We fly inspection jobs and play the hostile aircraft in emergency-service exercises, and we build our own field equipment. We need a quadcopter flown by first-person view. From the ground its faceted body should pass for a small jet fighter, though it need not fly like one. It must also carry our sensor boxes underneath.

Crews work from grass and gravel in dry weather. They change batteries and reach the onboard computer without tools. While they do so, it must be possible to block the motors from outside with the battery connected. A broken arm or leg must not scrap the body.

We already stock the propellers, batteries and computers, so those sizes are fixed.

| Item | Target or limit |
|---|---|
| Yearly number | 60 |
| Payload | 1.5 kg, on four M3 screws at 78 x 30 mm |
| Payload height, standing | at least 60 mm |
| Mass with battery, no payload | at most 1.7 kg |
| Full thrust | at least twice the loaded weight |
| Flight time, no payload | 21 min |
| Size, propellers turning | within 520 x 520 x 250 mm |
| Loaded landing, no lasting damage | 1 m/s, taken as 55 N on each foot |
| Knock on any motor | 20 N |
| Camera view | level to 25° up |
| Air temperature | 0 to 35 °C |
| Propellers | 7 inch (178 mm), 5 mm bore |
| Battery | four-cell, 14.8 V, 5.2 Ah, 136 x 42 x 36 mm, XT90 plug |
| Computer | 85 x 56 mm board, M2.5 holes at 58 x 49 mm, three ports on a short edge, reachable from outside |

**Design reasoning**

**Lift first**

At the brief's limits the aircraft weighs 1.7 + 1.5 = 3.2 kg, or 31.4 N. Twice that over four rotors is 15.7 N each, so I look for 16 N from a 7 inch propeller. I choose a 3106 outrunner at 1,500 rpm/V. Full thrust should need about 17,500 rpm, 0.21 N m and 33 A. The motor's constant gives 60/(2π × 1,500) = 0.0064 N m per amp, so it is good for 0.16 N m at its rated 25 A and 0.25 N m at its 40 A peak. Full throttle is therefore a burst. My estimated loaded hover is 7.1 N a rotor and takes about 0.21 × 7.1/16 = 0.09 N m, which the motor can hold. Drive is direct, and the motor's own two ball bearings carry the pull.

All four studs have right-hand threads, whichever way the rotor turns. A nylon pellet bearing on the thread locks each propeller nut.

**Fitting a jet between the propellers**

The payload owns the belly, so the battery goes on top, in a hull 50 mm wide. The computer is 56 mm wide and cannot lie flat in that hull. I stand it in a pod on the right flank and put a matching pod on the left for a fan, capacitor and 5 V converter. The pods make the body 116 mm wide and give it its jet shoulders.

They also decide the motor positions. A square layout with 224 mm both ways puts the rear pod corner 84.5 mm from the motor axis, inside the blade's 89 mm radius. I keep 224 mm fore and aft, which leaves 46 mm between discs, and widen the track to 284 mm. The tightest pod corner is then 17 mm from the blade tips. Arms swept 22°, a pointed nose and two fins in a V finish the silhouette. The fins carry nothing, so they are 2 mm laminate.

Sixty sets a year of large, hollow, mostly different shells do not justify moulds. I have them sintered in PA12. That asks for 1.8 mm walls, about 0.3 mm play where pieces slide, and a way out for powder from every cavity.

**Arm roots and legs**

Arms printed in one with the hull would be the stiffest, but one crash would scrap everything. Each arm is a separate hollow beam, 22 x 26 mm at the root, with 2 mm walls and the motor wires inside. A lug on the fuselage enters the arm. Under it, the arm's floor runs into the hull as a tongue 16 x 10 mm, held between the battery tray and a floor plate by four M3 screws. If the tongue alone carried a 20 N knock at 126 mm, it would see 20 × 126/267 = 9.4 MPa, against about 48 for PA12.

The floor plate is 2 mm 6061-T6. Carbon would save some 18 g, but the press nuts for the electronics need a metal that flows.

For landing, a post straight down from each motor would be stiff along its length and pass on a hard blow. I slope a flat leg at 44.5° from the arm's root instead. Its foot lands almost under the motor, and the leg is a spring. At 55 N the part across the leg is 39 N. Over 121 mm to the socket's mouth, on a 12 x 3 mm section, that is 39 × 121/18 = 262 MPa. 6061-T6 yields at about 275, so I use 7075-T6 at about 500. The foot rises about 9 mm under that load.

**Opening it on grass**

The hatch tucks its rear tongues under the deck and swings down at the front, where a sprung slider snaps 3.3 mm over its edge. Screws would need a tool, and a hinge would stand out of the spine. The spring gives about 2 N at rest and 4 N at the end of its 5 mm travel.

The side covers hook onto a sill and are held by magnets. Lifting one 1.6 mm frees its hooks, and the slit above gives 2.3 mm for that. The left slit is also an air inlet.

With the covers off, the belly module comes off by four screws. Nothing is wired to it, so it can be set aside.

The 14 mm camera pivots between cheeks in a hood on the nose. Its two side screws squeeze the cheeks and hold the angle, and bars stop it at 0° and 30°.

**Current, wires and air**

Full throttle draws 4 × 33 = 132 A. The pack is good for 35 × 5.2 = 182 A, but the XT90 for only 90 A continuously, so the flight controller must cut back after 10 s. There is no main fuse, because one that blew would drop the aircraft.

10 AWG leads run straight from the plug to a four-channel 50 A speed controller under the floor plate. They are tied to a saddle behind the pack, so a pull on the plug does not reach the solder. The flight controller sits above it on silicone bushes. Three 18 AWG wires go up through edged windows in the plate and out along each arm.

A toggle on the spine gates the four motor signals. That blocks the motors, but only unplugging the pack isolates the aircraft.

One 25 mm fan blows across the speed controller, and the air leaves by louvres fore and aft that a payload does not cover. A second fan cools the video transmitter in the tail.

**Building and mending**

Latch, switch, satellite receiver and the left pod's equipment go into the bare fuselage. The arms follow, complete with motors and legs, then the tail, floor plate and nose. The two boards go up from below and the motor wires are soldered last, on the open underside. Computer, belly, battery, hatch, covers and propellers finish it.

A leg comes off with one screw. An arm needs the belly off, four screws and three solder joints, and a front arm its lamp lead too.

**Against the brief**

- **Yearly number:** met; no piece needs a mould.
- **Payload:** four inserts at 78 x 30 mm, met. Holding 1.5 kg in hard manoeuvres is to be tested.
- **Payload height:** met. The belly stands at 78 mm, and a 60 mm box keeps about 7 mm in a 1 m/s landing, if only the legs bend.
- **Mass:** 1.4 kg by adding up the pieces, met on paper. The wiring is the least certain item.
- **Thrust:** 64 N against 2.9 × 9.81 = 28.4 N is 2.2 times, met for 10 s at a time if the rotors give their 16 N. To be tested on a stand.
- **Flight time:** to be tested, and tight. Ideal hover power is 103 W; at half efficiency that is 14 A, and 21 min uses 4.9 of 5.2 Ah. The electronics take about 0.4 more, so the rotors must do better than half. At half, the pack is flat after 21 × 5.2/5.3 = 20.6 min, a miss even with nothing kept for landing. Pack and propellers are fixed, so I ask the buyer whether a shorter flight would do. With full payload I expect only about 7 min.
- **Size:** 462 mm wide, about 420 long and 212 high, met.
- **Landing:** the legs meet 55 N. Counting only their own spring, with the rotors holding the weight, 1 m/s gives nearer 65 N and 310 MPa, still below yield. The arm root is the weak spot, and it sets the tongue's thickness: 55 × 120/267 = 25 MPa if the tongue works alone, and 55 × 127/200 = 35 MPa across its first insert hole if the inner screws alone held it. 65 N makes that last figure 65 × 127/(12 × 10²/6) = 41 MPa, below PA12's 48. A tongue of 8.2 mm would let the tray and the hull above it sit 1.8 mm lower, but it would see 52 MPa there at 55 N and 62 at 65 N. These sums leave out the notch at the hole and a hot day, and 48 is where PA12 breaks, so the root isn't shown to land undamaged. Its stress there and the socket's must be worked out before release, and the parts thickened if need be. Root and socket are then to be drop-tested. I expect the legs to stay bent from about 1.5 m/s.
- **Knock:** met at 9.4 MPa in the tongue, and 20 × 133/200 = 13 MPa across its first insert hole.
- **Camera:** 0° to 30°, met.
- **Temperature:** to be tested, with the computer running on the ground, and at 0 °C with a cold pack, which gives less. The computer's 6 W, in a pod without its own fan, must be worked out first.
- **Propellers and battery:** met. The bay mouth is 46.4 mm wide for a 42 mm pack.
- **Computer:** it fits, and its ports open forward. The upper two lie behind the arm and need angled plugs. These don't all go in, which is a miss: the arm leaves about 12 mm at the tightest, and an angled USB plug needs about 20, 12 of them for its blade. The front arms' roots must move about 10 mm forward.
- **Tool-free access, motor block, replaceable arms and legs:** met, except that a crash may break the fuselage's lug before the arm. Their strengths must be compared, and the lug made the stronger.
- **Jet look:** to be judged from the ground.
- **Grass and gravel:** the propellers turn 132 mm up. Grit in the fans is to be tested; if it gets in, the inlets need mesh.

One more trade-off: long arms on a slim body let diagonal motors twist against each other. I estimate that mode near 45 Hz, and the flight controller's filters must be set around it in test.

design.py (build123d, millimetres) builds the pieces and their assembly, and ends with product, the parts list, where each made piece names the folder of its shop programs. Its other words: bodies: what moves as one, the first standing still; joins: how the copies of a body hold; joints: a tree, each at 0 in the pose drawn; after: joints that move first; holds_by: the pair that keeps a setting, or hand, or load; stops: copies that meet at the end of a range; springs: their two ends; cables: drawn only; order: each copy with the way it comes from, and how far; show: about six seconds of the product at work; comes_out: pulls right out; in_place: wound, tied or threaded where it sits; carries: the load of its use; yearly: how many are made in a year; spec: the ratings, loads, sizes and flows of such a product; turn: leaves its place by turning; aside: pushed off its place meanwhile; drives: what moves each axis; tools: tool points with their payload; balances: it walks, flies, swims or balances. Part 1 of 3:

FILE: design.py
"""Delta Tempesta: a 7 inch FPV quadcopter. The nose points to -x, the right side to +y."""

from functools import cache
from math import asin, atan, cos, degrees, pi, radians, sin, tan

from build123d import *


# ---------------------------------------------------------------- sizes
WALL = 1.8  # printed shells
GAP, PUSH = 0.3, 0.2  # play on each side of printed pieces that slide, and that are pushed together
FAR = 300  # reach of cutting bodies
SIDES = (1, -1)  # right, left

# Rotors
MOTOR_X, MOTOR_Y = 112, 142
CORNERS = {"front right": (-1, 1), "front left": (-1, -1), "rear right": (1, 1), "rear left": (1, -1)}
ANTICLOCKWISE, CLOCKWISE = ("front left", "rear right"), ("front right", "rear left")  # from above
BLADE_ANGLE = {"front right": 35, "front left": 18, "rear right": 46, "rear left": 84}
MOTOR_Z, PROP_Z = 102, 132  # faces that the motor and the propeller sit on
PROP_D, PROP_PITCH, HUB_D, HUB_H, STUD_D = 178, 102, 13, 7, 5
BLADE_ROOT, BLADE_CHORDS, BLADE_THICK, BLADE_TWIST = 5, (7.5, 12.5, 16.3, 18, 17.4, 15.6, 13.3, 10.8, 8.2, 4.2), (2.4, 0.7), 34  # chords at even steps; thickness at root and tip; the most twist
BLADE_CAMBER, BLADE_EDGE = 0.15, 0.3
NUT_H, NUT_HEX, NUT_HEX_H, NUT_CONE_D, NUT_TIP_R, NUT_CHAMFER = 20, 10, 5, 9.6, 2.5, (1.2, 0.7)
NUT_THREAD, NUT_DRILL, NUT_DRILL_D, PELLET_D, PELLET_HOLE = 9.5, 11.5, 4.2, 2.1, 2  # the nylon pellet bears on the stud's thread and locks the nut

# Hull: stations in x, heights in z, half widths in y
TIP_X, NOSE_X, CHIN_X, TAIL_X, LAP_X, STERN_X, SHELF_X = -208, -129, -103, 111, 130, 185, 193
HALF, CHIN_Z, KEEL_Z, EDGE_Z, BEVEL = 25, 93.5, 101, 158.8, 29
NOSE_ARC = [(TIP_X, 103.5), (-174, 134.6), (NOSE_X, 153.3)]
CROWN_ARC = [(-36, 165.3), (5, 165.8), (78, 159.3)]
SHELF_TOP, SHELF_Z = 148.5, 143.3
UNDERSIDE = [(STERN_X, 132), (181, 121), (149, 121), (127, 118), (98, KEEL_Z), (CHIN_X, KEEL_Z), (CHIN_X, CHIN_Z), (NOSE_X, CHIN_Z), (TIP_X, 102)]
PLAN_ARC = [(TIP_X, 3), (-173, 13), (NOSE_X, 22.5)]
PLAN = [(-114, HALF), (86, HALF), (TAIL_X, 22.5), (142, 19.5), (180, 17.5), (SHELF_X, 8)]
STERN_FACET = [(149, 19, 121), (165, 18.3, 146), (181, 9, 121)]
NOSE_SLOT = [(-153.5, 105), (NOSE_X, 103.5), (NOSE_X, 106.8), (-153.5, 108)]
HOOD_HALF, HOOD_FRONT, HOOD_REAR, HOOD_FOOT = 8.7, (-173.5, 143.2), (-136, 150.4), 128
HOOD_NOTCH = [(-178, 133), (-171, 130.5), (-166.5, 131), (-162.5, 141.5), (-178, 141.5)]
FINGER_NOTCHES = [[(-92, 157), (-89, 147.5), (-79.5, 147), (-74, 155), (-74, 160)], [(4, 159), (4, 146.5), (26.5, 146.5), (26.5, 159)]]

# Side pods, on the right side
POD_FRONT, POD_REAR, BELLY_Z = -44, 48, 78
POD_Y, POD_Z, POD_LEAN = 58, 135, 13  # the widest edge, and the lean of the flank below it
SHOULDER_Z, SHOULDER_Y, SHOULDER_EDGE_Z, ROOF_Z = 155, 53.5, 145.5, 146
RAMP = [(-17, HALF, SHOULDER_Z), (12, SHOULDER_Y, SHOULDER_EDGE_Z), (29, POD_Y, POD_Z)]
POD_CORNER = [(47, POD_Y, POD_Z), (40, 45, BELLY_Z), (POD_REAR, 36, BELLY_Z)]
BROW_X, BROW_Y, BROW_FACE, BROW_FOOT = -61, 38, 7, 132
FAIRING_X, FAIRING_FOOT = 77, 130
POD_LIP, COVER_EDGE = 1, 0.8  # the roof's edge over the slit, and the cover's bevelled rear edge, keep this thickness
COVER_SLIT, RAIL_H, RAIL_UP, PANEL_UP = 2.3, 8, 1.5, 0.8
COVER_TOP = -POD_LIP - COVER_SLIT
POD_SLOTS, POD_SLOT, POD_SLOT_IN = (-11, -41), (8, 1.5), 6.5  # in the front wall: down the flank, size, in from the flank
COVER_PANELS = [[(-6, -47), (-6, -21), (8, -21), (8, -47)], [(10.5, -47), (10.5, -17), (13.5, -17), (13.5, -47)], [(16, -47), (16, -26), (21, -26), (26, -21), (38, -21), (35, -47)]]  # x, and down the flank

# Arms: u runs from the wall to the motor, v across, away from the middle of the hull
SWEEP = 22
ARM_L = (MOTOR_Y - HALF) / cos(radians(SWEEP))
ROOT_X = MOTOR_X - ARM_L * sin(radians(SWEEP))
ARM_ROWS = [(0, 11, 126.8, 4.5), (92, 8, 117.5, 2), (117, 8, 117.5, 2)]  # out from the wall, half width, top, chamfer
FLARE_ROWS = [(0.9, 4), (3.2, 1.8), (6, 0.6), (10, 0)]  # out from the wall, growth; a plain rim joins the first row to the wall
ARM_WALL, CUP_D, CUP_Z, CUP_H, CUP_BLEND, CUP_HOLE_D, CUP_HOLE_Z = 2, 44, 97, 22.5, 12, 6, 111
LAMP_U, LAMP_V, LAMP_Z, LAMP_L, LAMP_H, LAMP_T, LAMP_R, LAMP_POCKET = 70, 14, 106, 21, 13, 1, 1, 2.5

# Legs and feet: s runs down the leg from the arm's underside
LEG_U, LEG_SWEEP, LEG_SLOPE = 17.5, 23.5, 44.5
LEG_T, LEG_W, LEG_TIP_W, TENON_W, TENON_END = 3, 12, 8, 5.5, 136
SOCKET_W, SOCKET_T, SOCKET_END = 17.5, 10, 23.5
LEG_TOP, TANG_W, TANG_FOOT = -8, 4.5, 7  # the tapered tang reaches up into the arm's solid root
LEG_SCREW_S, LEG_PILOT_D, LEG_PILOT_L, LEG_HEAD_HOLE, GUSSET_W, LEG_PLAY = 11, 2.2, 15, 6.2, 7, 0.2
FOOT_S, COLLAR_L, COLLAR_W, COLLAR_T, FOOT_W, FOOT_TIP_W, FOOT_T = 119, 6, 13.5, 7, 10, 8, 6.5

# Fins and antennas
FIN_Y, FIN_Z, FIN_TILT, FIN_T = 18, 148.5, 45, 2
FIN_OUTLINE = [(146, 5), (190.5, 47), (201.5, 42), (193, 14), (182.5, 9), (178, 3)]  # x, span
FIN_ROOT = -4.5  # span at the bottom of the slot
SMA_Z, ANTENNA_X, ANTENNA_L, ANTENNA_D, ANTENNA_LEAN = 138.7, 200, 74, 6, 7
AERIAL_X, AERIAL_D, AERIAL_L, AERIAL_UP = -168, 3.4, 30, 3  # the receiver's, inside the nose

# Hatch and latch
BAY_HALF = HALF - WALL
HATCH_FRONT, HATCH_REAR, HATCH_HALF, HATCH_T = -92, 47, BAY_HALF - GAP, 2
HATCH_EARS = (-74.5, -3)  # the hatch has the hull's full width ahead of the one and behind the other
HATCH_SEAT = ((-100, -87.5), (14.5, 22), 151.8)  # under each front corner: x, y, underside
STRIKER_HALF, STRIKER_DEPTH, STRIKER_L = 6, 6, 14  # carries the hatch's front bevel on down, past the latch's nose
GRIP_GROOVE, GRIP_Y, GRIP_X = (6, 1, 0.5), 2.5, (-2.5, 9.5)  # in latch and pad, along the deck from the seam
HATCH_PAD, HATCH_PAD_UP = [(-95, 10), (-78, 10), (-67, 3)], 2.4
HATCH_RIB, HATCH_RIB_UP = [(-70, 3), (-26, 2.5)], 1
HOOK_Y, HOOK_Z = (11.5, 17), 157.3  # the tongues under the rear deck
LATCH_OUTLINE = [(-11.5, 8.5), (-7, 8.5), (-3, 10), (4, 10)]  # along the deck from the seam, half width
LATCH_LAP, LATCH_TRAVEL, LATCH_PLAY = 3.3, 5, 0.25
STEM_X, STEM_HALF, STEM_FOOT, KEEPER_X, KEEPER_FOOT = (-6.5, -1.5), 3.5, -5, (-9, 0), -6.5
SPRING_D, SPRING_WIRE, SPRING_FITTED, SPRING_FREE, SPRING_COILS, SPRING_Z = 4, 0.4, 14, 18, 10, -4.3

# Camera and switch
CAMERA_AT, CAMERA_W, CAMERA_BODY, CAMERA_TILT, CAMERA_RANGE = (-169.5, 0, 134), 14, (-1.5, 8.5), 5, (0, 30)
CHEEK_PLAY = 0.15  # the screws draw the cheeks in
LENS_STEPS = [(11, 2), (12, 1.5), (9, 4), (10.5, 4)]  # diameter, length
SWITCH_AT, SWITCH_LEAN, SWITCH_PLATE, SWITCH_BODY, SWITCH_PITCH = (55, 0, 162.2), 6.4, (7, 21, 1), (5.2, 8, 8), 14.5
TOGGLE_Z, TOGGLE_L, TOGGLE_BALL, TOGGLE_THROW = 2, 9, 2.8, 14  # forward is safe, back is run

# Fasteners
INSERT_L, BOSS_D, M3_CLEAR, PLATE_HOLE, PRESS_NUT_HOLE, PILOT_D = 5, 8, 3.4, 3.2, 4.2, 1.7
MAGNET_D, MAGNET_T, MAGNET_BOSS, MAGNET_IN, MAGNET_SPOTS = 5, 2, 8, WALL + 1.2, [(-10, COVER_TOP - 4), (40, -21)]  # x, and down the flank
WAVE_WASHER, NYLON_WASHER, CAMERA_THREAD = (5.3, 10, 0.5), (2.2, 5, 0.3), 3.6  # washers: bore, outside, thickness

# Inner structure
PLATE_T, PLATE_HALF, PLATE_X, PLATE_WINDOW = 2, 22, (CHIN_X + 0.5, 97), (36, 22, 26.6, 4)  # window: middle, length, width, radius
PLATE_Z, USB_NOTCH, EDGING = KEEL_Z - PLATE_T, (18, 4.4), 0.7
PEGS, PEG_D, PEG_HOLE, PEG_SLOT = [(-82, 13), (82, -13)], 2.9, 3.2, 4.6  # the front peg stands in a hole, the rear one in a slot that points to it
FLOOR_HOLE = 3.6  # ISO 273 coarse for M3: the plate's screws lie far apart in printed pieces
TRAY_Z, TRAY_END, TRAY_HOLES = 112.8, 104, [(53, 16, 16), (80, 12, 13), (-90, 7, 7)]  # for the battery's leads, the signal leads and the latch screw's driver: x, length, width
FRONT_HOLES = [(-95, 15), (-95, -15)]
TAIL_HOLES = [(92, 7), (92, -7)]
NOSE_HOLES = [(-116, 10), (-116, -10)]
PILLAR_PITCH, PILLAR_D, PILLAR_GRIP, PAYLOAD_PITCH = (62, 37), 8.6, PLATE_T + 4, (78, 30)
LIP_L, LIP_T, TAB_T = 6, 1.2, 7
ARM_SOLID, SLEEVE_U = 15, 22  # the root is solid so far out from the wall, and round the leg's tang
LUG_L, LUG_V, LUG_Z, LUG_BOLTS = 10.1, (-8.8, 9.2), 121.3, [(5.6, -1.6), (5.6, 5.4)]  # the tray runs on into each arm as a lug
TONGUE_Y, TONGUE_V, TONGUE_BOLTS = 7.5, (-5, 11), [(-7, 7), (-12.5, -0.8)]  # and the arm's floor runs in under the tray as a tongue
LANE_V, LANE_Z, WIRE_Z = (LUG_V[0], TONGUE_V[0]), KEEL_Z + 1.2, 105  # the wires' way through the root
FRAME_X, FRAME_WINDOW = 70, (24, 26, 132)  # the bulkhead between the rear arms; its window: width, height, middle
CUP_FLOOR, VENT_R, VENT_D, MOTOR_PLATE_D, MOTOR_PLATE_T = 3.5, 11, 6, 32, 1.5
SILL_TOP, SILL_T, COVER_HOOK, COVER_HOOKS, HOOK_W, HOOK_T, RIB_W = -52.5, 2.4, 1.6, (-10, 12), 10, 2, 3  # the rear hook lies ahead of the capacitor
DUCT_Z, DUCT_FAN_Y, DUCT_HALF, DUCT_T = 122, 38, 13, 1.2  # the left pod's shelf, fan and cheeks
LOUVRE, LOUVRE_Z, LOUVRE_PITCH = (36, 2.5), 90, 4.5

# Motor 3106, from its seat
BELL_D, BELL_Z, BASE_D, BASE_T, TUBE_D = 37, (6, 18.3), 33, 5, 12
STATOR_D, STATOR_Z, TEETH, POLES, SPOKES = 31, (8.5, 14.5), 12, 14, 6
SHAFT_D, BEARING_D, BEARING_RACE, BEARING_W, BEARING_Z, STUD_L = 4, 9, 5.6, 4, (2.5, 11), 15
MOTOR_CIRCLE = 19  # the standard 19 mm motor mount: four M3, opposite holes 19 apart
MOTOR_KV, MOTOR_AMPS, MOTOR_PEAK_AMPS, VOLTS = 1500, 25, 40, 14.8

# Electrics
BATTERY, BATTERY_R, BATTERY_X, BATTERY_PLAY, STOP_H, PACK_TILT = (136, 42, 36), 3, -18, 2, 7, 20  # the bay takes packs to 140 x 44 x 37
PAD, PAD_Y, PAD_R = (110, 12, 1), 13, 4
STRAP_W, STRAP_T, STRAP_RELIEF, RIBBON_W, RIBBON_T, RIBBON_TAB = 16, 1.2, 0.5, 12, 0.4, 30
BATTERY_Z = TRAY_Z + PAD[2]
BATTERY_TOP, RIBBON_X = BATTERY_Z + BATTERY[2], BATTERY_X - STRAP_W / 2 - 4
STACK_PITCH, BOARD_T, BOARD_HOLE, BOARD_R = 30.5, 1.6, 4, 3
CONTROLLER, ESC, ESC_TAB, ESC_POLES, ESC_PADS, PAD_T = (50, 38), (39, 41), (6.5, 19), 8, (9.5, 5.7, 1.9), 0.4
FRONT_SOCKETS = {"lamps": 12.5, "camera": 4.3, "receiver": -3.5, "buzzer": -11}  # along the flight controller's edges
REAR_SOCKETS = {"satellite": 9, "video": 0, "switch": -8}
SERIAL_SOCKET_X = -7
BUSH_D, BUSH_H, BUSH_FOOT = 6, 8, 2
CONTROLLER_Z = PLATE_Z - BUSH_H + BUSH_FOOT
ESC_Z = CONTROLLER_Z - BUSH_H
COMPUTER, COMPUTER_HOLES, COMPUTER_INSET, COMPUTER_FOOT = (85, 56), (58, 49), 18.2, -58  # the Raspberry Pi B outline
PORT, PORT_Y, PORT_OVERHANG, HEADER_AT, PIN_PITCH, PIN = (19, 14.5, 16), (9, 27, 45.75), 2.2, (32.5, 52.5), 2.54, 0.64
COMPUTER_X = POD_FRONT + PORT_OVERHANG + COMPUTER[0]  # the ports' mouths are flush with the pod's front
XT90, XT90_GRIP, XT90_POLES, LEAD_D = (50, 21, 10.2), 10, 11, 5.5  # the mated pair with its sheaths; 10 AWG leads
LEAD_X, LEAD_Y = (30.3, 66.3), LEAD_D / 2 + 0.1  # the aircraft's pair rises side by side at 45 deg between these stations
LEAD_TIE_X, LEAD_TIE, LEAD_TIE_HEAD, SADDLE, SADDLE_BRIDGE = 59.5, (3.6, 1.1), (6, 4.5, 6), (9, 12), 2  # tie: width, thickness; its saddle: length, depth
FUSE = (3.2, 10, 3.2)
CAPACITOR_AT, CAPACITOR_D, CAPACITOR_L, TIE_W, TIE_T = (32, -35, 92), 12.5, 25, 2.5, 0.8
CONVERTER_AT, CONVERTER, CROSSING = (31, -HALF, 114), (19, 10, 4.5), (17.5, 106)  # crossing: x and z of its lead's way to the right pod
VIDEO_AT, VIDEO, VIDEO_PITCH, SPACER_L, FAN = (132.2, 0, 136), (27, 1.2), 20, 4, (25, 7)
SMA_D, SMA_PITCH, SMA_FLANGE, SMA_L = 6.35, 12.2, 1.5, 10
GPS_X, GPS, RECEIVER_X, RECEIVER, BUZZER_AT, BUZZER = 91, (22, 22, 7), -119, (18, 11, 3), (-97, 0, TRAY_Z), (12, 6.5)

UP = (Align.CENTER, Align.CENTER, Align.MIN)
DOWN = (Align.CENTER, Align.CENTER, Align.MAX)


# ---------------------------------------------------------------- frames and helpers
def facet(a, b, c, inside):
    """The plane through three corners, facing away from a point inside."""
    normal = (Vector(b) - Vector(a)).cross(Vector(c) - Vector(a))
    return Plane(a, z_dir=-normal if normal.dot(Vector(inside) - Vector(a)) > 0 else normal)


def block(x, y, z):
    """A box between two values on each axis."""
    with BuildPart() as part:
        with Locations((sum(x) / 2, sum(y) / 2, sum(z) / 2)):
            Box(*[abs(b - a) for a, b in (x, y, z)])
    return part.part


def prism(outline, y=(-FAR, FAR)):
    """An outline in x and z, between two values of y."""
    with BuildPart() as part:
        with BuildSketch(Plane.XZ.offset(-min(y))):
            with BuildLine():
                Polyline(*outline, close=True)
            make_face()
        extrude(amount=abs(y[1] - y[0]), dir=(0, 1, 0))
    return part.part


def faceted(blank, planes, inset=0):
    """What is left of a blank behind all the planes."""
    with BuildPart() as part:
        add(blank)
        for plane in planes:
            split(bisect_by=plane.offset(-inset), keep=Keep.BOTTOM)
    return part.part


def both(shape):
    """A shape of the right side, and its twin on the left."""
    return [shape, shape.mirror(Plane.XZ)]


def square(pitch_x, pitch_y=None):
    return [(x * pitch_x / 2, y * (pitch_y or pitch_x) / 2) for x in SIDES for y in SIDES]


def heading(end, side, sweep):
    return Vector(end * sin(radians(sweep)), side * cos(radians(sweep)), 0)


def on_arm(end, side, u, v, z):
    """A point of an arm. end: -1 front, 1 rear."""
    across = Vector(end * cos(radians(SWEEP)), -side * sin(radians(SWEEP)), 0)
    return Vector(end * ROOT_X, side * HALF, z) + heading(end, side, SWEEP) * u + across * v


def motor_frame(end, side):
    """On the motor's seat, x toward the hull."""
    return Plane((end * MOTOR_X, side * MOTOR_Y, MOTOR_Z), x_dir=-heading(end, side, SWEEP), z_dir=(0, 0, 1))


def leg_frame(end, side):
    """x down the leg, z out of its upper face."""
    out, up, slope = heading(end, side, LEG_SWEEP), Vector(0, 0, 1), radians(LEG_SLOPE)
    return Plane(on_arm(end, side, LEG_U, 0, KEEL_Z), x_dir=out * cos(slope) - up * sin(slope), z_dir=out * sin(slope) + up * cos(slope))


def lamp_frame(side):
    """On the lamp's face, z the way it shines."""
    at = on_arm(-1, side, LAMP_U, LAMP_V, LAMP_Z)
    return Plane(at, x_dir=heading(-1, side, SWEEP), z_dir=at - on_arm(-1, side, LAMP_U, 0, LAMP_Z))


def fin_frame(side):
    """x along the hull, y out along the span."""
    return Plane(Location((0, side * FIN_Y, FIN_Z), (90 - side * (90 - FIN_TILT), 0, 0)))


# The right flank: x forward, y up the slope from the pod's widest edge, z outward
FLANK = Plane((0, POD_Y, POD_Z), x_dir=(-1, 0, 0), z_dir=(0, cos(radians(POD_LEAN)), -sin(radians(POD_LEAN))))
COMPUTER_FACE = Plane(FLANK.from_local_coords((-COMPUTER_X, COMPUTER_FOOT, -COMPUTER_INSET)), FLANK.x_dir, FLANK.z_dir)


def deck(start, end, x):
    """On the straight piece of the spine between two stations, at x."""
    slope = atan((end[1] - start[1]) / (end[0] - start[0]))
    return Plane((x, 0, start[1] + (x - start[0]) * tan(slope)), x_dir=(cos(slope), 0, sin(slope)), z_dir=(-sin(slope), 0, cos(slope)))


FRONT_DECK = deck(NOSE_ARC[2], CROWN_ARC[0], HATCH_FRONT)
REAR_DECK = deck(CROWN_ARC[2], (SHELF_X, SHELF_TOP), GPS_X)
HATCH_WAY = Vector(-1, 0, 1).normalized()


def below(x, y, z):
    """A place on a face that looks down."""
    return Location((x, y, z), (180, 0, 0))


def bores(places, diameter, depth, start=0):
    """Holes that go in at the places, to be subtracted."""
    return [place * Pos(0, 0, start) * Solid.make_cylinder(diameter / 2, depth + start, Plane((0, 0, 0), z_dir=(0, 0, -1))) for place in places]


# Where things are fixed: z points out of the face
ARM_INSERTS = {name: [below(*on_arm(*corner, u, v, KEEL_Z)) for u, v in TONGUE_BOLTS] for name, corner in CORNERS.items()}
LUG_INSERTS = [below(*on_arm(*corner, u, v, TRAY_Z - WALL)) for corner in CORNERS.values() for u, v in LUG_BOLTS]
MOTOR_HOLES = square(MOTOR_CIRCLE * cos(radians(45)))
FRONT_INSERTS = [below(x, y, KEEL_Z) for x, y in FRONT_HOLES]
PILLAR_INSERTS = [below(x, y, KEEL_Z) for x, y in square(*PILLAR_PITCH)]
TAIL_INSERTS = [below(x, y, TRAY_Z) for x, y in TAIL_HOLES]
NOSE_INSERTS = [below(x, y, CHIN_Z + WALL) for x, y in NOSE_HOLES]
PAYLOAD_INSERTS = [below(x, y, BELLY_Z) for x, y in square(*PAYLOAD_PITCH)]
COMPUTER_SPOTS = [(3.5 + x + COMPUTER_HOLES[0] / 2, y + COMPUTER[1] / 2) for x, y in square(*COMPUTER_HOLES)]
COMPUTER_INSERTS = [COMPUTER_FACE.location * Pos(x, y, -BOARD_T) for x, y in COMPUTER_SPOTS]
VIDEO_SEAT = Location(VIDEO_AT, (0, -90, 0))
VIDEO_INSERTS = [VIDEO_SEAT * Pos(x, y) for x, y in square(VIDEO_PITCH)]
SOCKET_SEAT = Location((BATTERY_X, 0, BATTERY_TOP))
ESC_TOP, ESC_REAR = ESC_Z + BOARD_T + PAD_T, ESC[0] / 2 + ESC_TAB[0]
FUSE_SEAT = Location((ESC_REAR - FUSE[0] / 2, -ESC_POLES + 1 - FUSE[1] / 2, ESC_TOP))
LEAD_RISE = [(x, ESC_TOP + LEAD_D / 2 + x - LEAD_X[0]) for x in LEAD_X]
LEAD_SEAT, LEAD_HALF = deck(*LEAD_RISE, LEAD_TIE_X).offset(-LEAD_D / 2), LEAD_Y + LEAD_D / 2  # on the saddle, x up the leads
DUCT_FAN = Location((0, -DUCT_FAN_Y, DUCT_Z - FAN[1]))
DUCT_SCREWS = [DUCT_FAN * below(x, y, 0) for x, y in square(VIDEO_PITCH)[::3]]
HEADER_PLUG = COMPUTER_FACE.location * Pos(HEADER_AT[0] - 7.5 * PIN_PITCH, HEADER_AT[1], PIN_PITCH)  # on pins 1 to 10
PELLET_SEAT = Location((0, NUT_HEX / 2, NUT_HEX_H / 2), (-90, 0, 0))  # on a flat of the nut
SWITCH_SEAT = Location(SWITCH_AT, (0, SWITCH_LEAN, 0))
SWITCH_HOLES = [SWITCH_SEAT * Pos(0, side * SWITCH_PITCH / 2) for side in SIDES]
SMA_SEAT = Location((STERN_X, 0, SMA_Z), (0, 90, 0))
SMA_HOLES = [SMA_SEAT * Pos(0, side * SMA_PITCH / 2) for side in SIDES]
AERIAL_SEAT = deck(UNDERSIDE[-1], UNDERSIDE[-2], AERIAL_X).offset(WALL + AERIAL_UP)
SPRING_SEAT = Location((KEEPER_X[0], 0, SPRING_Z), (0, -90, 0))  # on the front deck
MAGNET_SEATS = [Plane(FLANK.from_local_coords((-x, down, -MAGNET_IN)), FLANK.x_dir, FLANK.z_dir) for x, down in MAGNET_SPOTS]


# ---------------------------------------------------------------- the skin
@cache
def hull(inset=0):
    """Nose, fuselage and tail as one body; with an inset, the room inside."""
    with BuildSketch(Plane.XZ) as profile:
        with BuildLine():
            ThreePointArc(*NOSE_ARC)
            Line(NOSE_ARC[2], CROWN_ARC[0])
            ThreePointArc(*CROWN_ARC)
            Polyline(CROWN_ARC[2], (SHELF_X, SHELF_TOP), (SHELF_X, SHELF_Z), (STERN_X, SHELF_Z), *UNDERSIDE, NOSE_ARC[0])
        make_face()
        if inset:
            offset(amount=-inset, kind=Kind.INTERSECTION)
    with BuildSketch() as plan:
        with BuildLine():
            ThreePointArc(*PLAN_ARC)
            Polyline(PLAN_ARC[2], *PLAN)
            mirror(about=Plane.XZ)
            for x, y in (PLAN_ARC[0], PLAN[-1]):
                Line((x, y), (x, -y))
        make_face()
        if inset:
            offset(amount=-inset, kind=Kind.INTERSECTION)
    stern = facet(*STERN_FACET, inside=(0, 0, SHELF_Z))
    with BuildPart() as body:
        extrude(profile.sketch, amount=FAR, both=True)
        extrude(plan.sketch, amount=FAR, both=True, mode=Mode.INTERSECT)
        for side in SIDES:
            bevel = Plane((0, side * HALF, EDGE_Z), z_dir=(0, side * sin(radians(BEVEL)), cos(radians(BEVEL))))
            split(bisect_by=bevel.offset(-inset), keep=Keep.BOTTOM)
        corner = block((TAIL_X, FAR), (0, FAR), (0, FAR if inset else SHELF_Z)).split(stern.offset(-inset), keep=Keep.TOP)
        add(both(corner), mode=Mode.SUBTRACT)
    return body.part


@cache
def pod(inset=0):
    """The right side pod and its half of the belly: a low roof with a raised shoulder in front."""
    inside, blank = (0, HALF, KEEL_Z), block((POD_FRONT + inset, POD_REAR - inset), (0, FAR), (BELLY_Z + inset, FAR))
    walls = [FLANK, facet(*POD_CORNER, inside)]
    roof = facet((0, HALF, ROOF_Z), (POD_REAR, HALF, ROOF_Z), (0, POD_Y, POD_Z), inside)
    top = facet(RAMP[0], RAMP[1], (POD_FRONT, HALF, SHOULDER_Z), inside)
    cheek = facet(RAMP[1], RAMP[2], (POD_FRONT, POD_Y, POD_Z), inside)
    with BuildPart() as body:
        add(faceted(blank, [*walls, roof], inset))
        add(faceted(blank, [*walls, top, cheek, facet(*RAMP, inside)], inset))
        add(block((-FAR, FAR), (-FAR, HALF - WALL / 2), (KEEL_Z, FAR)), mode=Mode.SUBTRACT)
        if not inset:
            # the brow in front and the fairing behind carry the roofs out to the wall
            face = facet((BROW_X, HALF, 0), (BROW_X, HALF, FAR), (POD_FRONT, BROW_Y, 0), inside)
            under = facet((BROW_X, HALF, SHOULDER_Z - BROW_FACE), (POD_FRONT, BROW_Y, SHOULDER_Z - 2 * BROW_FACE), (POD_FRONT, HALF, BROW_FOOT), (0, HALF, SHOULDER_Z))
            add(faceted(block((BROW_X - WALL, POD_FRONT), (HALF - WALL / 2, FAR), (0, FAR)), [top, face, under]))
            under = facet((FAIRING_X, HALF, ROOF_Z - WALL), (POD_CORNER[0][0], POD_Y, POD_Z - WALL), (POD_REAR, HALF, FAIRING_FOOT), (0, HALF, ROOF_Z))
            face = facet((FAIRING_X, HALF, 0), (FAIRING_X, HALF, FAR), POD_CORNER[0], inside)
            add(faceted(block((POD_REAR - WALL, FAR), (HALF - WALL / 2, FAR), (0, FAR)), [roof, face, under, FLANK]))
    return body.part


def arm_section(end, out, grow=0, inset=0):
    """The arm's chamfered outline, parallel to the hull's wall and so far out from it."""
    near, far = ARM_ROWS[:2] if out <= ARM_ROWS[1][0] else ARM_ROWS[1:]
    _, half, top, cut = [a + (b - a) * (out - near[0]) / (far[0] - near[0]) for a, b in zip(near, far)]
    half, top, low = (half + grow - inset) / cos(radians(SWEEP)), top + grow - inset, KEEL_Z + inset
    cut += 0.6 * (grow - inset)
    with BuildSketch(Plane.XZ.offset(-HALF - out)) as section:
        with Locations((end * (ROOT_X + out * tan(radians(SWEEP))), 0)):
            Polygon((-half, low), (half, low), (half, top - cut), (half - cut, top), (cut - half, top), (-half, top - cut), align=None)
    return section.sketch


@cache
def arm_skin(end):
    """A right arm from outside: flared root, tapered beam, motor cup and leg socket."""
    seat, (rim, rim_growth), flare_end = motor_frame(end, 1), FLARE_ROWS[0], FLARE_ROWS[-1][0]
    neck_half, neck_top = ARM_ROWS[1][1:3]
    with BuildSketch(seat.offset(KEEL_Z - MOTOR_Z)) as neck:
        Circle(CUP_D / 2)
        Rectangle(CUP_D / 2 + CUP_BLEND, 2 * neck_half, align=(Align.MIN, Align.CENTER))
        fillet(neck.vertices().group_by(Axis.X)[-2], CUP_BLEND)
    with BuildPart() as arm:
        extrude(arm_section(end, rim, rim_growth), rim, dir=(0, -1, 0))
        loft([arm_section(end, out, grow) for out, grow in FLARE_ROWS])
        loft([arm_section(end, out) for out in (flare_end, ARM_ROWS[1][0], ARM_ROWS[2][0])], ruled=True)
        with Locations(seat.offset(CUP_Z - MOTOR_Z).location):
            Cylinder(CUP_D / 2, CUP_H, align=UP)
        chamfer(arm.faces().sort_by(Axis.Z)[0].edges(), 0.8)
        extrude(neck.sketch, amount=neck_top - ARM_ROWS[1][3] - KEEL_Z)
        with BuildPart(mode=Mode.PRIVATE) as socket:
            with BuildSketch(Plane(leg_frame(end, 1).origin, x_dir=leg_frame(end, 1).y_dir, z_dir=leg_frame(end, 1).x_dir).offset(SOCKET_END)):
                RectangleRounded(SOCKET_W, SOCKET_T, 1.5)
            extrude(amount=-SOCKET_END - SOCKET_T)
            add(leg_frame(end, 1) * block((0, LEG_SCREW_S + GUSSET_W / 2), (-GUSSET_W / 2, GUSSET_W / 2), (0, SOCKET_END)))  # takes the leg's screw
            split(bisect_by=Plane.XY.offset(KEEL_Z + ARM_WALL / 2), keep=Keep.BOTTOM)
        add(socket.part)
        if end < 0:
            with BuildSketch(lamp_frame(1)):
                RectangleRounded(LAMP_L + 3, LAMP_H + 3, 2)
            extrude(amount=-LAMP_V / 2 - ARM_WALL)
        add(block((POD_FRONT - GAP, POD_REAR + GAP), (0, FAR), (0, FAR)), mode=Mode.SUBTRACT)
    return arm.part


def symmetric(edge):
    """A closed outline from its right half."""
    return [(x, -y) for x, y in edge] + edge[::-1]


def leg_outline(play=0):
    edge = [(LEG_TOP, TANG_W), (TANG_FOOT, LEG_W), (SOCKET_END + 2, LEG_W), (FOOT_S, LEG_TIP_W), (TENON_END, TENON_W)]
    with BuildSketch() as outline:
        Polygon(*symmetric([(s, width / 2 + play) for s, width in edge]), align=None)
        ends = outline.vertices().group_by(Axis.X)
        fillet(ends[0] + ends[-1], 1.5)
    return outline.sketch


def leg_slot():
    """The leg lies on the upper wall; along the tang the slot rises by its play, so that the tang's end lies on the lower wall"""
    upper = [(LEG_TOP, LEG_T / 2 + 2 * LEG_PLAY), (TANG_FOOT, LEG_T / 2), (FOOT_S, LEG_T / 2)]
    lower = [(s, height - LEG_T - 2 * LEG_PLAY) for s, height in upper]
    with BuildPart() as slot:
        extrude(leg_outline(LEG_PLAY), LEG_T, both=True)
        add(prism(upper + lower[::-1]), mode=Mode.INTERSECT)
    return slot.part


def make_leg():
    with BuildPart() as leg:
        with BuildSketch():
            add(leg_outline())
            with Locations((LEG_SCREW_S, 0)):
                Circle(PLATE_HOLE / 2, mode=Mode.SUBTRACT)
        extrude(amount=LEG_T / 2, both=True)
    return leg.part


def make_foot():
    """A sleeve with a collar, its sole flat on the floor."""
    floor_s = KEEL_Z / sin(radians(LEG_SLOPE))
    with BuildPart() as foot:
        for s, width, thick in [(FOOT_S + COLLAR_L, FOOT_W, FOOT_T), (floor_s - 1.5, FOOT_TIP_W, FOOT_T - 0.5)]:
            with BuildSketch(Plane.YZ.offset(s)):
                RectangleRounded(width, thick, 1.8)
        loft()
        fillet(foot.faces().sort_by(Axis.X)[-1].edges(), 1.2)
        with BuildPart() as collar:
            with BuildSketch(Plane.YZ.offset(FOOT_S)):
                RectangleRounded(COLLAR_W, COLLAR_T, 2)
            extrude(amount=COLLAR_L)
            chamfer(collar.faces().sort_by(Axis.X)[0].edges(), 0.8)
        split(bisect_by=Plane((floor_s, 0, 0), z_dir=(-sin(radians(LEG_SLOPE)), 0, cos(radians(LEG_SLOPE)))))
        extrude(leg_outline(LEG_PLAY), LEG_T / 2 + LEG_PLAY, both=True, mode=Mode.SUBTRACT)
    return foot.part


def make_fin():
    with BuildPart() as fin:
        with BuildSketch() as outline:
            Polygon((FIN_OUTLINE[0][0], FIN_ROOT), (FIN_OUTLINE[-1][0], FIN_ROOT), *FIN_OUTLINE[::-1], align=None)
            fillet(outline.vertices(), 2)
        extrude(amount=FIN_T / 2, both=True)
    return fin.part


@cache
def make_propeller(turn):
    """Three twisted blades; turn: 1 anticlockwise from above, -1 clockwise."""
    with BuildPart() as blade:
        for k, chord in enumerate(BLADE_CHORDS):
            out = k / (len(BLADE_CHORDS) - 1)
            radius, thick = BLADE_ROOT + out * (PROP_D / 2 - BLADE_ROOT), BLADE_THICK[1] + (1 - out) ** 2 * (BLADE_THICK[0] - BLADE_THICK[1])
            twist = min(degrees(atan(PROP_PITCH / (2 * pi * radius))), BLADE_TWIST)
            with BuildSketch(Plane((radius, 0, HUB_H / 2), x_dir=(0, cos(radians(twist)), -sin(radians(twist))), z_dir=(1, 0, 0))):
                with BuildLine():
                    for side in SIDES:
                        ThreePointArc((-chord / 2, side * BLADE_EDGE / 2), (0, thick * (BLADE_CAMBER + side / 2)), (chord / 2, side * BLADE_EDGE / 2))
                        Line((side * chord / 2, -BLADE_EDGE / 2), (side * chord / 2, BLADE_EDGE / 2))
                make_face()
        loft()
        if turn > 0:
            mirror(about=Plane.XZ, mode=Mode.REPLACE)
    with BuildPart() as propeller:
        Cylinder(HUB_D / 2, HUB_H, align=UP)
        with PolarLocations(0, 3):
            add(blade.part)
        Hole(STUD_D / 2 + 0.03)
    return propeller.part


def nut_profile():
    """Radius and height of the pointed nut: foot of the cone, a point on it, its top, a point on the tip, the tip."""
    tip = [(NUT_TIP_R * sin(radians(angle)), NUT_H - NUT_TIP_R * (1 - cos(radians(angle)))) for angle in (72, 36, 0)]
    return [(NUT_CONE_D / 2, NUT_HEX_H), (NUT_CONE_D / 2 - 0.7, NUT_H * 0.6), *tip]


def make_prop_nut():
    profile, (wide, high) = nut_profile(), NUT_CHAMFER
    neck = NUT_CONE_D / 2
    with BuildPart() as nut:
        with BuildSketch(Plane.XZ):
            with BuildLine():
                Polyline(profile[4], (0, 0), (neck, 0), (neck + wide, high), (neck + wide, NUT_HEX_H - high), profile[0])
                ThreePointArc(*profile[:3])
                ThreePointArc(*profile[2:])
            make_face()
        revolve(axis=Axis.Z)
        with BuildSketch():
            RegularPolygon(NUT_HEX / 2, 6, major_radius=False)
        extrude(amount=NUT_H + 1, mode=Mode.INTERSECT)
        Cylinder(STUD_D / 2, NUT_THREAD, align=UP, mode=Mode.SUBTRACT)
        Cylinder(NUT_DRILL_D / 2, NUT_DRILL, align=UP, mode=Mode.SUBTRACT)
        with Locations((0, 0, NUT_DRILL)):
            Cone(NUT_DRILL_D / 2, 0, 0.3 * NUT_DRILL_D, align=UP, mode=Mode.SUBTRACT)
        add(bores([PELLET_SEAT], PELLET_HOLE, NUT_HEX / 2 - 1, 1), mode=Mode.SUBTRACT)
    return nut.part


# ---------------------------------------------------------------- shells, cut from the skin
@cache
def pod_shell():
    """The right pod, hollow, with the opening for its cover."""
    with BuildPart() as shell:
        add(pod())
        add(pod(WALL), mode=Mode.SUBTRACT)
        add(FLANK * block((-FAR, -POD_FRONT - WALL), (-FAR, -POD_LIP), (-WALL, FAR)), mode=Mode.SUBTRACT)
    return shell.part


def pod_openings():
    """Through the pods' front walls: two air slots on the left, and on the right the window in which the computer's ports stand."""
    wall = Plane(FLANK.from_local_coords((-POD_FRONT, 0, -POD_SLOT_IN)), x_dir=FLANK.y_dir, z_dir=(1, 0, 0))
    with BuildPart() as slots:
        with BuildSketch(wall):
            with Locations(*[(down, 0) for down in POD_SLOTS]):
                SlotOverall(*POD_SLOT)
        extrude(amount=WALL)
    window = block((COMPUTER[0] - WALL, FAR), (PORT_Y[0] - PORT[1] / 2 - 1, PORT_Y[-1] + PORT[1] / 2 + 1), (-BOARD_T - GAP, FAR))
    return [slots.part.mirror(Plane.XZ), COMPUTER_FACE * window & block((POD_FRONT, POD_FRONT + WALL), (0, FAR), (0, FAR))]


def slanted(front, rear, y, z=(HOOK_Z - 5, FAR / 1.5), level=EDGE_Z):
    """A body whose ends lean along the hatch's way out; front and rear are taken at the level."""
    return prism([(x - (height - level), height) for x, height in [(front, z[0]), (rear, z[0]), (rear, z[1]), (front, z[1])]], y)


HATCH_START = HATCH_FRONT + FRONT_DECK.origin.Z - EDGE_Z
HATCH_END = HATCH_REAR + SWITCH_AT[2] + 1 - EDGE_Z


def hatch_zone(play=0):
    """All that lies over the hatch's seat."""
    with BuildPart() as zone:
        add(slanted(HATCH_START - play, HATCH_END + play, (-HATCH_HALF - play, HATCH_HALF + play)))
        add(slanted(HATCH_START - play, HATCH_END, (-FAR, FAR)) & block((-FAR, HATCH_EARS[0] + play), (-FAR, FAR), (0, FAR)))  # the front ears end square, to swing down past the walls
        add(slanted(HATCH_EARS[1] - play, HATCH_END + play, (-FAR, FAR)))
        add(Pos(0, 0, -HATCH_T) * hull(), mode=Mode.SUBTRACT)
    return zone.part


def lip(x, way):
    """The locating lip of the nose or the tail: it reaches from the seam at x into the fuselage."""
    room = section(hull(WALL), Plane.YZ.offset(x)).face()
    outer, inner = [Face(room.outer_wire().offset_2d(-depth, Kind.INTERSECTION)) for depth in (GAP, GAP + LIP_T)]
    with BuildPart() as ring:
        add(hull() & block((x, x - way * 3), (-FAR, FAR), (0, FAR)))
        extrude(outer, LIP_L, dir=(way, 0, 0))
        chamfer(ring.faces().sort_by(Axis.X)[-(way > 0)].edges(), 0.4)
        extrude(inner, 2 * LIP_L, dir=(way, 0, 0), both=True, mode=Mode.SUBTRACT)
    return ring.part


def lap(play=0):
    """Where the fuselage's deck runs on over the tail."""
    end = deck(CROWN_ARC[2], (SHELF_X, SHELF_TOP), LAP_X).origin
    return block((TAIL_X - LIP_L, LAP_X + play), (-FAR, FAR), (end.Z - WALL - play, FAR))


def along_arm(end, u, v, z):
    """A bar along a right arm."""
    with BuildPart() as bar:
        with BuildSketch(Plane.XY.offset(z[0])):
            corners = [on_arm(end, 1, a, b, 0) for a, b in [(u[0], v[0]), (u[1], v[0]), (u[1], v[1]), (u[0], v[1])]]
            Polygon(*[(p.X, p.Y) for p in corners[::-end]], align=None)
        extrude(amount=z[1] - z[0], dir=(0, 0, 1))
    return bar.part


def fan_duct():
    """The left pod's shelf and cheeks: the fan draws through the cover's slit and blows down and across the speed controller"""
    room = pod(WALL / 2) & FLANK * block((-FAR, FAR), (-FAR, FAR), (-FAR, -WALL - GAP))
    with BuildPart() as duct:
        add(room & block((-FAR, FAR), (HALF - GAP, FAR), (DUCT_Z, DUCT_Z + WALL)))
        for way in SIDES:
            add(room & block((way * DUCT_HALF, way * (DUCT_HALF + DUCT_T)), (HALF - GAP, FAR), (BELLY_Z + WALL + 2 * GAP, DUCT_Z)))
        add(FLANK * block((-FAR, FAR), (-FAR, SILL_TOP + 3 * SILL_T), (-WALL - SILL_T - 2 * HOOK_T, 0)), mode=Mode.SUBTRACT)
        mirror(about=Plane.XZ, mode=Mode.REPLACE)
        pilots = [place * Pos(0, 0, -FAN[1]) for place in DUCT_SCREWS]
        add(bores(pilots, 5, 7))
        add(bores(pilots, PILOT_D, 7) + bores([DUCT_FAN], FAN[0] - 2, 0, 3 * FAN[1]), mode=Mode.SUBTRACT)
        add(bores([Location((DUCT_HALF, -HALF - 4, DUCT_Z - 4), (0, -90, 0))], 3, DUCT_T), mode=Mode.SUBTRACT)  # the fan's lead
    return duct.part


def computer_posts():
    """Two ribs on the right wall, which reach down into the belly, with a boss at each corner hole"""
    with BuildPart() as posts:
        for x in sorted({x for x, _ in COMPUTER_SPOTS}):
            add(COMPUTER_FACE * block((x - 2, x + 2), (COMPUTER_SPOTS[1][1], COMPUTER_SPOTS[0][1]), (-COMPUTER_INSET - WALL, -BOARD_T - 2)))
        add(bores(COMPUTER_INSERTS, 6.5, COMPUTER_INSET))
        add(bores(COMPUTER_INSERTS, 3.5, 5.5), mode=Mode.SUBTRACT)
        add(block((-FAR, FAR), (0, PLATE_HALF + PUSH), (0, FAR)), mode=Mode.SUBTRACT)
        add(block((-FAR, FAR), (0, HALF - WALL / 2), (KEEL_Z + WALL, FAR)), mode=Mode.SUBTRACT)
    return posts.part


def lead_saddle():
    """Behind the pack, with a tunnel for the tie that keeps a pull on the battery's leads off the speed controller's pads"""
    (length, depth), (width, thick) = SADDLE, LEAD_TIE
    with BuildPart() as saddle:
        with Locations(LEAD_SEAT.location):
            Box(length, 2 * LEAD_HALF, depth, align=DOWN)
        with Locations(LEAD_SEAT.offset(-SADDLE_BRIDGE).location):
            Box(width + 2 * GAP, FAR, thick + 2 * GAP, align=DOWN, mode=Mode.SUBTRACT)
        split(bisect_by=Plane.XY.offset(TRAY_Z - WALL))
    return saddle.part

def make_fuselage():
    under_tray = TRAY_Z - WALL
    with BuildPart() as fuselage:
        add(hull() & block((NOSE_X, TAIL_X), (-FAR, FAR), (0, FAR)))
        add(hull(WALL), mode=Mode.SUBTRACT)
        add(hull() & lap())
        add(both(pod_shell() & block((-FAR, FAR), (0, FAR), (KEEL_Z, FAR))))
        # hatch: the catches for its tongues, the opening, the seats under its front corners, and finger notches
        add(both(hull() & slanted(HATCH_END, HATCH_END + 4, (HOOK_Y[0] - 1, HOOK_Y[1] + 1), (HOOK_Z, FAR / 1.5))))
        add(slanted(HATCH_START - GAP, HATCH_END + GAP, (-BAY_HALF, BAY_HALF)), mode=Mode.SUBTRACT)
        add(both(hull() & block(*HATCH_SEAT[:2], (HATCH_SEAT[2], FAR))))
        add(hatch_zone(GAP), mode=Mode.SUBTRACT)
        for notch in FINGER_NOTCHES:
            add(both(prism(notch, (BAY_HALF - 1, HALF))), mode=Mode.SUBTRACT)
        # latch slot and spring post
        add(FRONT_DECK * block((STEM_X[0] - LATCH_TRAVEL, STEM_X[1]), (-STEM_HALF - LATCH_PLAY, STEM_HALF + LATCH_PLAY), (-2 * WALL, WALL)), mode=Mode.SUBTRACT)
        post = KEEPER_X[0] - SPRING_FITTED
        add(FRONT_DECK * block((post - 3, post), (-STEM_HALF, STEM_HALF), (KEEPER_FOOT - 0.5, -WALL / 2)))
        add(bores([FRONT_DECK.location * SPRING_SEAT * Pos(0, 0, SPRING_FITTED)], SPRING_D - 3 * SPRING_WIRE, 1.5))
        # switch seat
        length, width, thick = SWITCH_PLATE
        add(SWITCH_SEAT * block((-length / 2 - 0.6, length / 2 + 0.6), (-width / 2, width / 2), (-6.5, -GAP)))
        add(SWITCH_SEAT * block((-length / 2 - GAP, length / 2 + GAP), (-width / 2 - GAP, width / 2 + GAP), (0, 2 * thick)), mode=Mode.SUBTRACT)
        add(SWITCH_SEAT * block(*[(-size / 2 - GAP, size / 2 + GAP) for size in SWITCH_BODY[:2]], (-SWITCH_BODY[2], thick)), mode=Mode.SUBTRACT)
        add(bores(SWITCH_HOLES, PILOT_D, 7), mode=Mode.SUBTRACT)
        # the bottom is open for the floor plate; over it lie the wire way and the battery tray
        add(block((FRONT_HOLES[0][0], TAIL_HOLES[0][0]), (2 - PLATE_HALF, PLATE_HALF - 2), (PLATE_Z, KEEL_Z + 2 * WALL)), mode=Mode.SUBTRACT)
        add(hull() & block((CHIN_X, TRAY_END), (-HALF, HALF), (under_tray, TRAY_Z)))
        for way in SIDES:
            stop = BATTERY_X + way * (BATTERY[0] / 2 + BATTERY_PLAY)
            add(both(block((stop, stop + way * WALL), (14, BAY_HALF), (TRAY_Z, TRAY_Z + STOP_H))))
        with Locations(*[(x, y, KEEL_Z) for x, y in FRONT_HOLES + TAIL_HOLES + square(*PILLAR_PITCH) + PEGS]):
            Cylinder(BOSS_D / 2, under_tray - KEEL_Z, align=UP)
        for x, y in square(*PILLAR_PITCH)[::2]:
            add(both(block((x - BOSS_D / 2, x + BOSS_D / 2), (y, BAY_HALF), (KEEL_Z, under_tray))))
        with BuildPart() as pegs:
            with Locations(*[(x, y, KEEL_Z) for x, y in PEGS]):
                Cylinder(PEG_D / 2, PLATE_T, align=DOWN)
            chamfer(pegs.edges().group_by(Axis.Z)[0], 0.5)
        with BuildSketch(Plane.XY.offset(under_tray)):
            for x, length, width in TRAY_HOLES:
                with Locations((x, 0)):
                    RectangleRounded(length, width, 3)
            with Locations(*[(BATTERY_X, side * (BATTERY[1] / 2 + BAY_HALF) / 2) for side in SIDES]):
                Rectangle(STRAP_W + 2, BAY_HALF - BATTERY[1] / 2)
            with Locations((RIBBON_X, 0)):
                SlotOverall(RIBBON_W + 3, 1.5, rotation=90)
        extrude(amount=WALL, mode=Mode.SUBTRACT)
        add(block((BATTERY_X - STRAP_W / 2 - 1, BATTERY_X + STRAP_W / 2 + 1), (-BAY_HALF - STRAP_RELIEF, BAY_HALF + STRAP_RELIEF), (TRAY_Z, FAR)), mode=Mode.SUBTRACT)
        add(bores(FRONT_INSERTS + PILLAR_INSERTS, 4, INSERT_L + 2), mode=Mode.SUBTRACT)
        add(bores(TAIL_INSERTS + NOSE_INSERTS, M3_CLEAR, WALL, TRAY_Z - PLATE_Z), mode=Mode.SUBTRACT)
        # a bulkhead closes the bay behind and ties the rear arms
        with BuildPart():
            add(hull(WALL / 2) & block((FRAME_X, FRAME_X + WALL), (-FAR, FAR), (TRAY_Z, FAR)))
            with BuildSketch(Plane.YZ.offset(FRAME_X)):
                with Locations((0, FRAME_WINDOW[2])):
                    RectangleRounded(*FRAME_WINDOW[:2], 8)
            extrude(amount=WALL, mode=Mode.SUBTRACT)
        add(lead_saddle())
        # arm roots: a lug for each arm, and under it a notch for tongue and wires
        for end in SIDES:
            lug = along_arm(end, (-8, LUG_L), LUG_V, (under_tray, LUG_Z))
            add(both(lug.chamfer(0.6, None, lug.faces().sort_by(Axis((0, 0, 0), heading(end, 1, SWEEP)))[-1].edges()) & block((-FAR, FAR), (BAY_HALF, FAR), (0, FAR))))
            add(both(along_arm(end, (-12, 8), (LANE_V[0], TONGUE_V[1] + PUSH), (PLATE_Z, under_tray))), mode=Mode.SUBTRACT)
        add(bores(LUG_INSERTS, 4, INSERT_L + 2), mode=Mode.SUBTRACT)
        # the pods' openings, and the magnets' bosses
        add(pod_openings(), mode=Mode.SUBTRACT)
        for seat, (aft, up) in zip(MAGNET_SEATS, [(0, 9), (5, 0)]):
            add(both(pod() & seat * block((-MAGNET_BOSS / 2 - aft, MAGNET_BOSS / 2), (-MAGNET_BOSS / 2, MAGNET_BOSS / 2 + up), (-MAGNET_T - 1.5, 0))))
            add(both(bores([seat.location], MAGNET_D + GAP, MAGNET_T)[0]), mode=Mode.SUBTRACT)
        # right pod: the computer's posts. Left pod: the fan's duct, a way for the converter's lead, a saddle for the capacitor
        add([computer_posts(), fan_duct()])
        add(bores([Location((CROSSING[0], 0, CROSSING[1]), (90, 0, 0))], 4.5, HALF + GAP, HALF + GAP), mode=Mode.SUBTRACT)
        x, y, z = CAPACITOR_AT
        add(block((x - 5, x + 5), (y + 4, GAP - HALF), (z - CAPACITOR_D / 2, KEEL_Z + 4)))
        add(block((x - TIE_W / 2 - GAP, x + TIE_W / 2 + GAP), (y, -BAY_HALF), (z + CAPACITOR_D / 2, z + CAPACITOR_D / 2 + TIE_T + GAP)), mode=Mode.SUBTRACT)
        with Locations(CAPACITOR_AT):
            Cylinder(CAPACITOR_D / 2, CAPACITOR_L, rotation=(0, 90, 0), mode=Mode.SUBTRACT)
    return fuselage.part


def camera_frame(tilt):
    return Location(CAMERA_AT, (0, tilt, 0))


def make_nose():
    (front, front_z), (rear, rear_z) = HOOD_FRONT, HOOD_REAR
    half, back = CAMERA_W / 2, CAMERA_BODY[1]
    with BuildPart() as outside:
        add(hull() & block((-FAR, NOSE_X), (-FAR, FAR), (0, FAR)))
        add(prism([(front, HOOD_FOOT), HOOD_FRONT, HOOD_REAR, (rear, HOOD_FOOT)], (-HOOD_HALF, HOOD_HALF)))
    with BuildPart() as nose:
        add(outside.part)
        add(hull(WALL), mode=Mode.SUBTRACT)
        # cheeks for the camera, backed out to the sides under the screw notches
        add(outside.part & block((front - 14, front + 17), (-HOOD_HALF - 1, HOOD_HALF + 1), (HOOD_FOOT - 7, FAR)))
        add(outside.part & block((front - 7, front + 13), (-FAR, FAR), (HOOD_FOOT, FAR)))
        add(prism([(front - 1.7, HOOD_FOOT - 9), (front - 1.7, front_z - 1.6), (rear - 4, rear_z - 2.2), (rear - 4, HOOD_FOOT - 9)], (-half - CHEEK_PLAY, half + CHEEK_PLAY)), mode=Mode.SUBTRACT)
        add(bores([camera_frame(0) * Rot(0, 90, 0)], LENS_STEPS[1][0] + 1.2, 30), mode=Mode.SUBTRACT)
        add(both(prism(HOOD_NOTCH, (HOOD_HALF, FAR))), mode=Mode.SUBTRACT)
        add(bores([camera_frame(0) * Rot(90, 0, 0)], 2.2, HOOD_HALF, HOOD_HALF), mode=Mode.SUBTRACT)
        # the two bars that end the camera's tilt
        add(outside.part & camera_frame(CAMERA_RANGE[0]) * block((back - 2.5, back), (-HOOD_HALF, HOOD_HALF), (half, half + 4)))
        add(camera_frame(CAMERA_RANGE[1]) * block((back - 3.5, back), (-HOOD_HALF, HOOD_HALF), (-half - 3, -half)))
        # lip and screw tab
        add(lip(NOSE_X, 1))
        add(block((NOSE_X - 3, CHIN_X - 5), (-14, 14), (CHIN_Z + WALL, CHIN_Z + WALL + TAB_T)))
        add(bores(NOSE_INSERTS, 4, TAB_T), mode=Mode.SUBTRACT)
        add(prism(NOSE_SLOT) - block((-FAR, FAR), (-14, 14), (0, FAR)), mode=Mode.SUBTRACT)
        # saddle for the receiver's antenna
        add(AERIAL_SEAT * block((-6, 6), (-AERIAL_D, AERIAL_D), (-AERIAL_UP - WALL / 2, -GAP)))
        add(bores([AERIAL_SEAT.location * Rot(0, 90, 0)], AERIAL_D + GAP, 7, 7), mode=Mode.SUBTRACT)
    return nose.part


def make_tail():
    first, last = FIN_OUTLINE[0][0], FIN_OUTLINE[-1][0]
    with BuildPart() as tail:
        add(hull() & block((TAIL_X, FAR), (-FAR, FAR), (0, FAR)))
        add(hull(WALL), mode=Mode.SUBTRACT)
        add(lip(TAIL_X, -1).split(Plane.XY.offset(REAR_DECK.origin.Z - 6.5), keep=Keep.BOTTOM))
        add(lap(GAP), mode=Mode.SUBTRACT)
        add(hull() & block((TAIL_HOLES[0][0] - 5, TAIL_X + 14), (-12, 12), (TRAY_Z, TRAY_Z + TAB_T)))
        add(bores(TAIL_INSERTS, 4, TAB_T), mode=Mode.SUBTRACT)
        # bulkhead for the video transmitter and its fan
        add(hull() & block((VIDEO_AT[0] + 4, VIDEO_AT[0] + 4 + WALL), (-FAR, FAR), (0, FAR)))
        add(bores(VIDEO_INSERTS, 6, 4 + WALL))
        add(bores(VIDEO_INSERTS, 3, 7) + bores([VIDEO_SEAT], VIDEO_PITCH + 1, 7), mode=Mode.SUBTRACT)
        for side in SIDES:
            add(hull() & fin_frame(side) * block((first - 2, last + 2), (FIN_ROOT - 2, 10), (-FIN_T / 2 - 2, FIN_T / 2 + 2)))
            add(fin_frame(side) * block((first - GAP, last + GAP), (FIN_ROOT, 20), (-FIN_T / 2 - PUSH, FIN_T / 2 + PUSH)), mode=Mode.SUBTRACT)
        add(hull() & SMA_SEAT * block((-5, 4), (-9, 9), (-6.5, 0)))
        add(bores([SMA_SEAT], 4.4, 8) + bores(SMA_HOLES, PILOT_D, 8), mode=Mode.SUBTRACT)
        # air outlets
        with BuildSketch(Plane.XY.offset(UNDERSIDE[1][1] - 1)):
            with Locations((163, 0)), GridLocations(0, 5.5, 1, 3):
                SlotOverall(24, 3)
        extrude(amount=2 * WALL, mode=Mode.SUBTRACT)
    return tail.part


def grip_grooves(x):
    """A pair of grooves for the thumb, on the front deck's frame."""
    with BuildPart() as grooves:
        with BuildSketch(Plane.XY.offset(HATCH_PAD_UP - GRIP_GROOVE[2])):
            with Locations((x, GRIP_Y), (x, -GRIP_Y)):
                SlotOverall(*GRIP_GROOVE[:2])
        extrude(amount=HATCH_PAD_UP)
    return grooves.part


def make_hatch():
    with BuildPart() as hatch:
        add(hull() & hatch_zone())
        for edge, height in [(HATCH_PAD, HATCH_PAD_UP), (HATCH_RIB, HATCH_RIB_UP)]:
            with BuildPart():
                with BuildSketch():
                    Polygon(*symmetric(edge), align=None)
                extrude(amount=FAR)
                add(Pos(0, 0, height) * hull(), mode=Mode.INTERSECT)
                add(Pos(0, 0, -HATCH_T / 2) * hull(), mode=Mode.SUBTRACT)
                add(slanted(HATCH_START + LATCH_LAP + 1, HATCH_END, (-FAR, FAR)), mode=Mode.INTERSECT)
        add(FRONT_DECK * grip_grooves(GRIP_X[1]), mode=Mode.SUBTRACT)
        # the striker that cams the latch aside, the tongues, and lips that guide it between the walls
        striker = prism([(0, -HATCH_T / 2), (STRIKER_L, -HATCH_T / 2), (STRIKER_L / 2, -STRIKER_DEPTH), (0, -STRIKER_DEPTH)], (-STRIKER_HALF, STRIKER_HALF))
        add(FRONT_DECK * striker & slanted(HATCH_START, HATCH_END, (-FAR, FAR), (TRAY_Z, FAR / 1.5)))
        add(both(hull() & slanted(HATCH_END - 3, HATCH_END, HOOK_Y, (HOOK_Z, FAR / 1.5))))
        add(both(hull() & slanted(HATCH_EARS[0] + 10, HATCH_END - 15, (HATCH_HALF - WALL, HATCH_HALF), (HOOK_Z - 2, FAR / 1.5))))
    return hatch.part


def make_latch():
    """The thumb slider, on the front deck's frame; its stem reaches down through the deck."""
    bevel = FRONT_DECK.to_local_coords(FRONT_DECK.origin + Vector(1, 0, 1))
    with BuildPart() as latch:
        with BuildSketch(Plane.XY.offset(LATCH_PLAY)):
            Polygon(*symmetric(LATCH_OUTLINE), align=None)
        extrude(amount=HATCH_PAD_UP - LATCH_PLAY)
        split(bisect_by=Plane((LATCH_LAP, 0, LATCH_PLAY), z_dir=bevel), keep=Keep.BOTTOM)
        add(grip_grooves(GRIP_X[0]), mode=Mode.SUBTRACT)
        add(block(STEM_X, (-STEM_HALF, STEM_HALF), (STEM_FOOT, LATCH_PLAY)))
        chamfer(latch.faces().sort_by(Axis.Z)[0].edges(), 0.4)
        add(bores([below(sum(STEM_X) / 2, 0, STEM_FOOT)], PILOT_D, 6), mode=Mode.SUBTRACT)
    return latch.part


def make_keeper():
    """Keeps the latch in its slot and takes the spring"""
    with BuildPart() as keeper:
        add(block(KEEPER_X, (-STEM_HALF - 2.5, STEM_HALF + 2.5), (KEEPER_FOOT, -WALL - LATCH_PLAY)))
        add(block((STEM_X[0] - PUSH, STEM_X[1] + PUSH), (-STEM_HALF - PUSH, STEM_HALF + PUSH), (STEM_FOOT, 0)), mode=Mode.SUBTRACT)
        add(bores([below(sum(STEM_X) / 2, 0, KEEPER_FOOT)], 2.4, 3), mode=Mode.SUBTRACT)
        with Locations(SPRING_SEAT):
            Cylinder(SPRING_D / 2 - 1.5 * SPRING_WIRE, 1.5, align=UP)
    return keeper.part
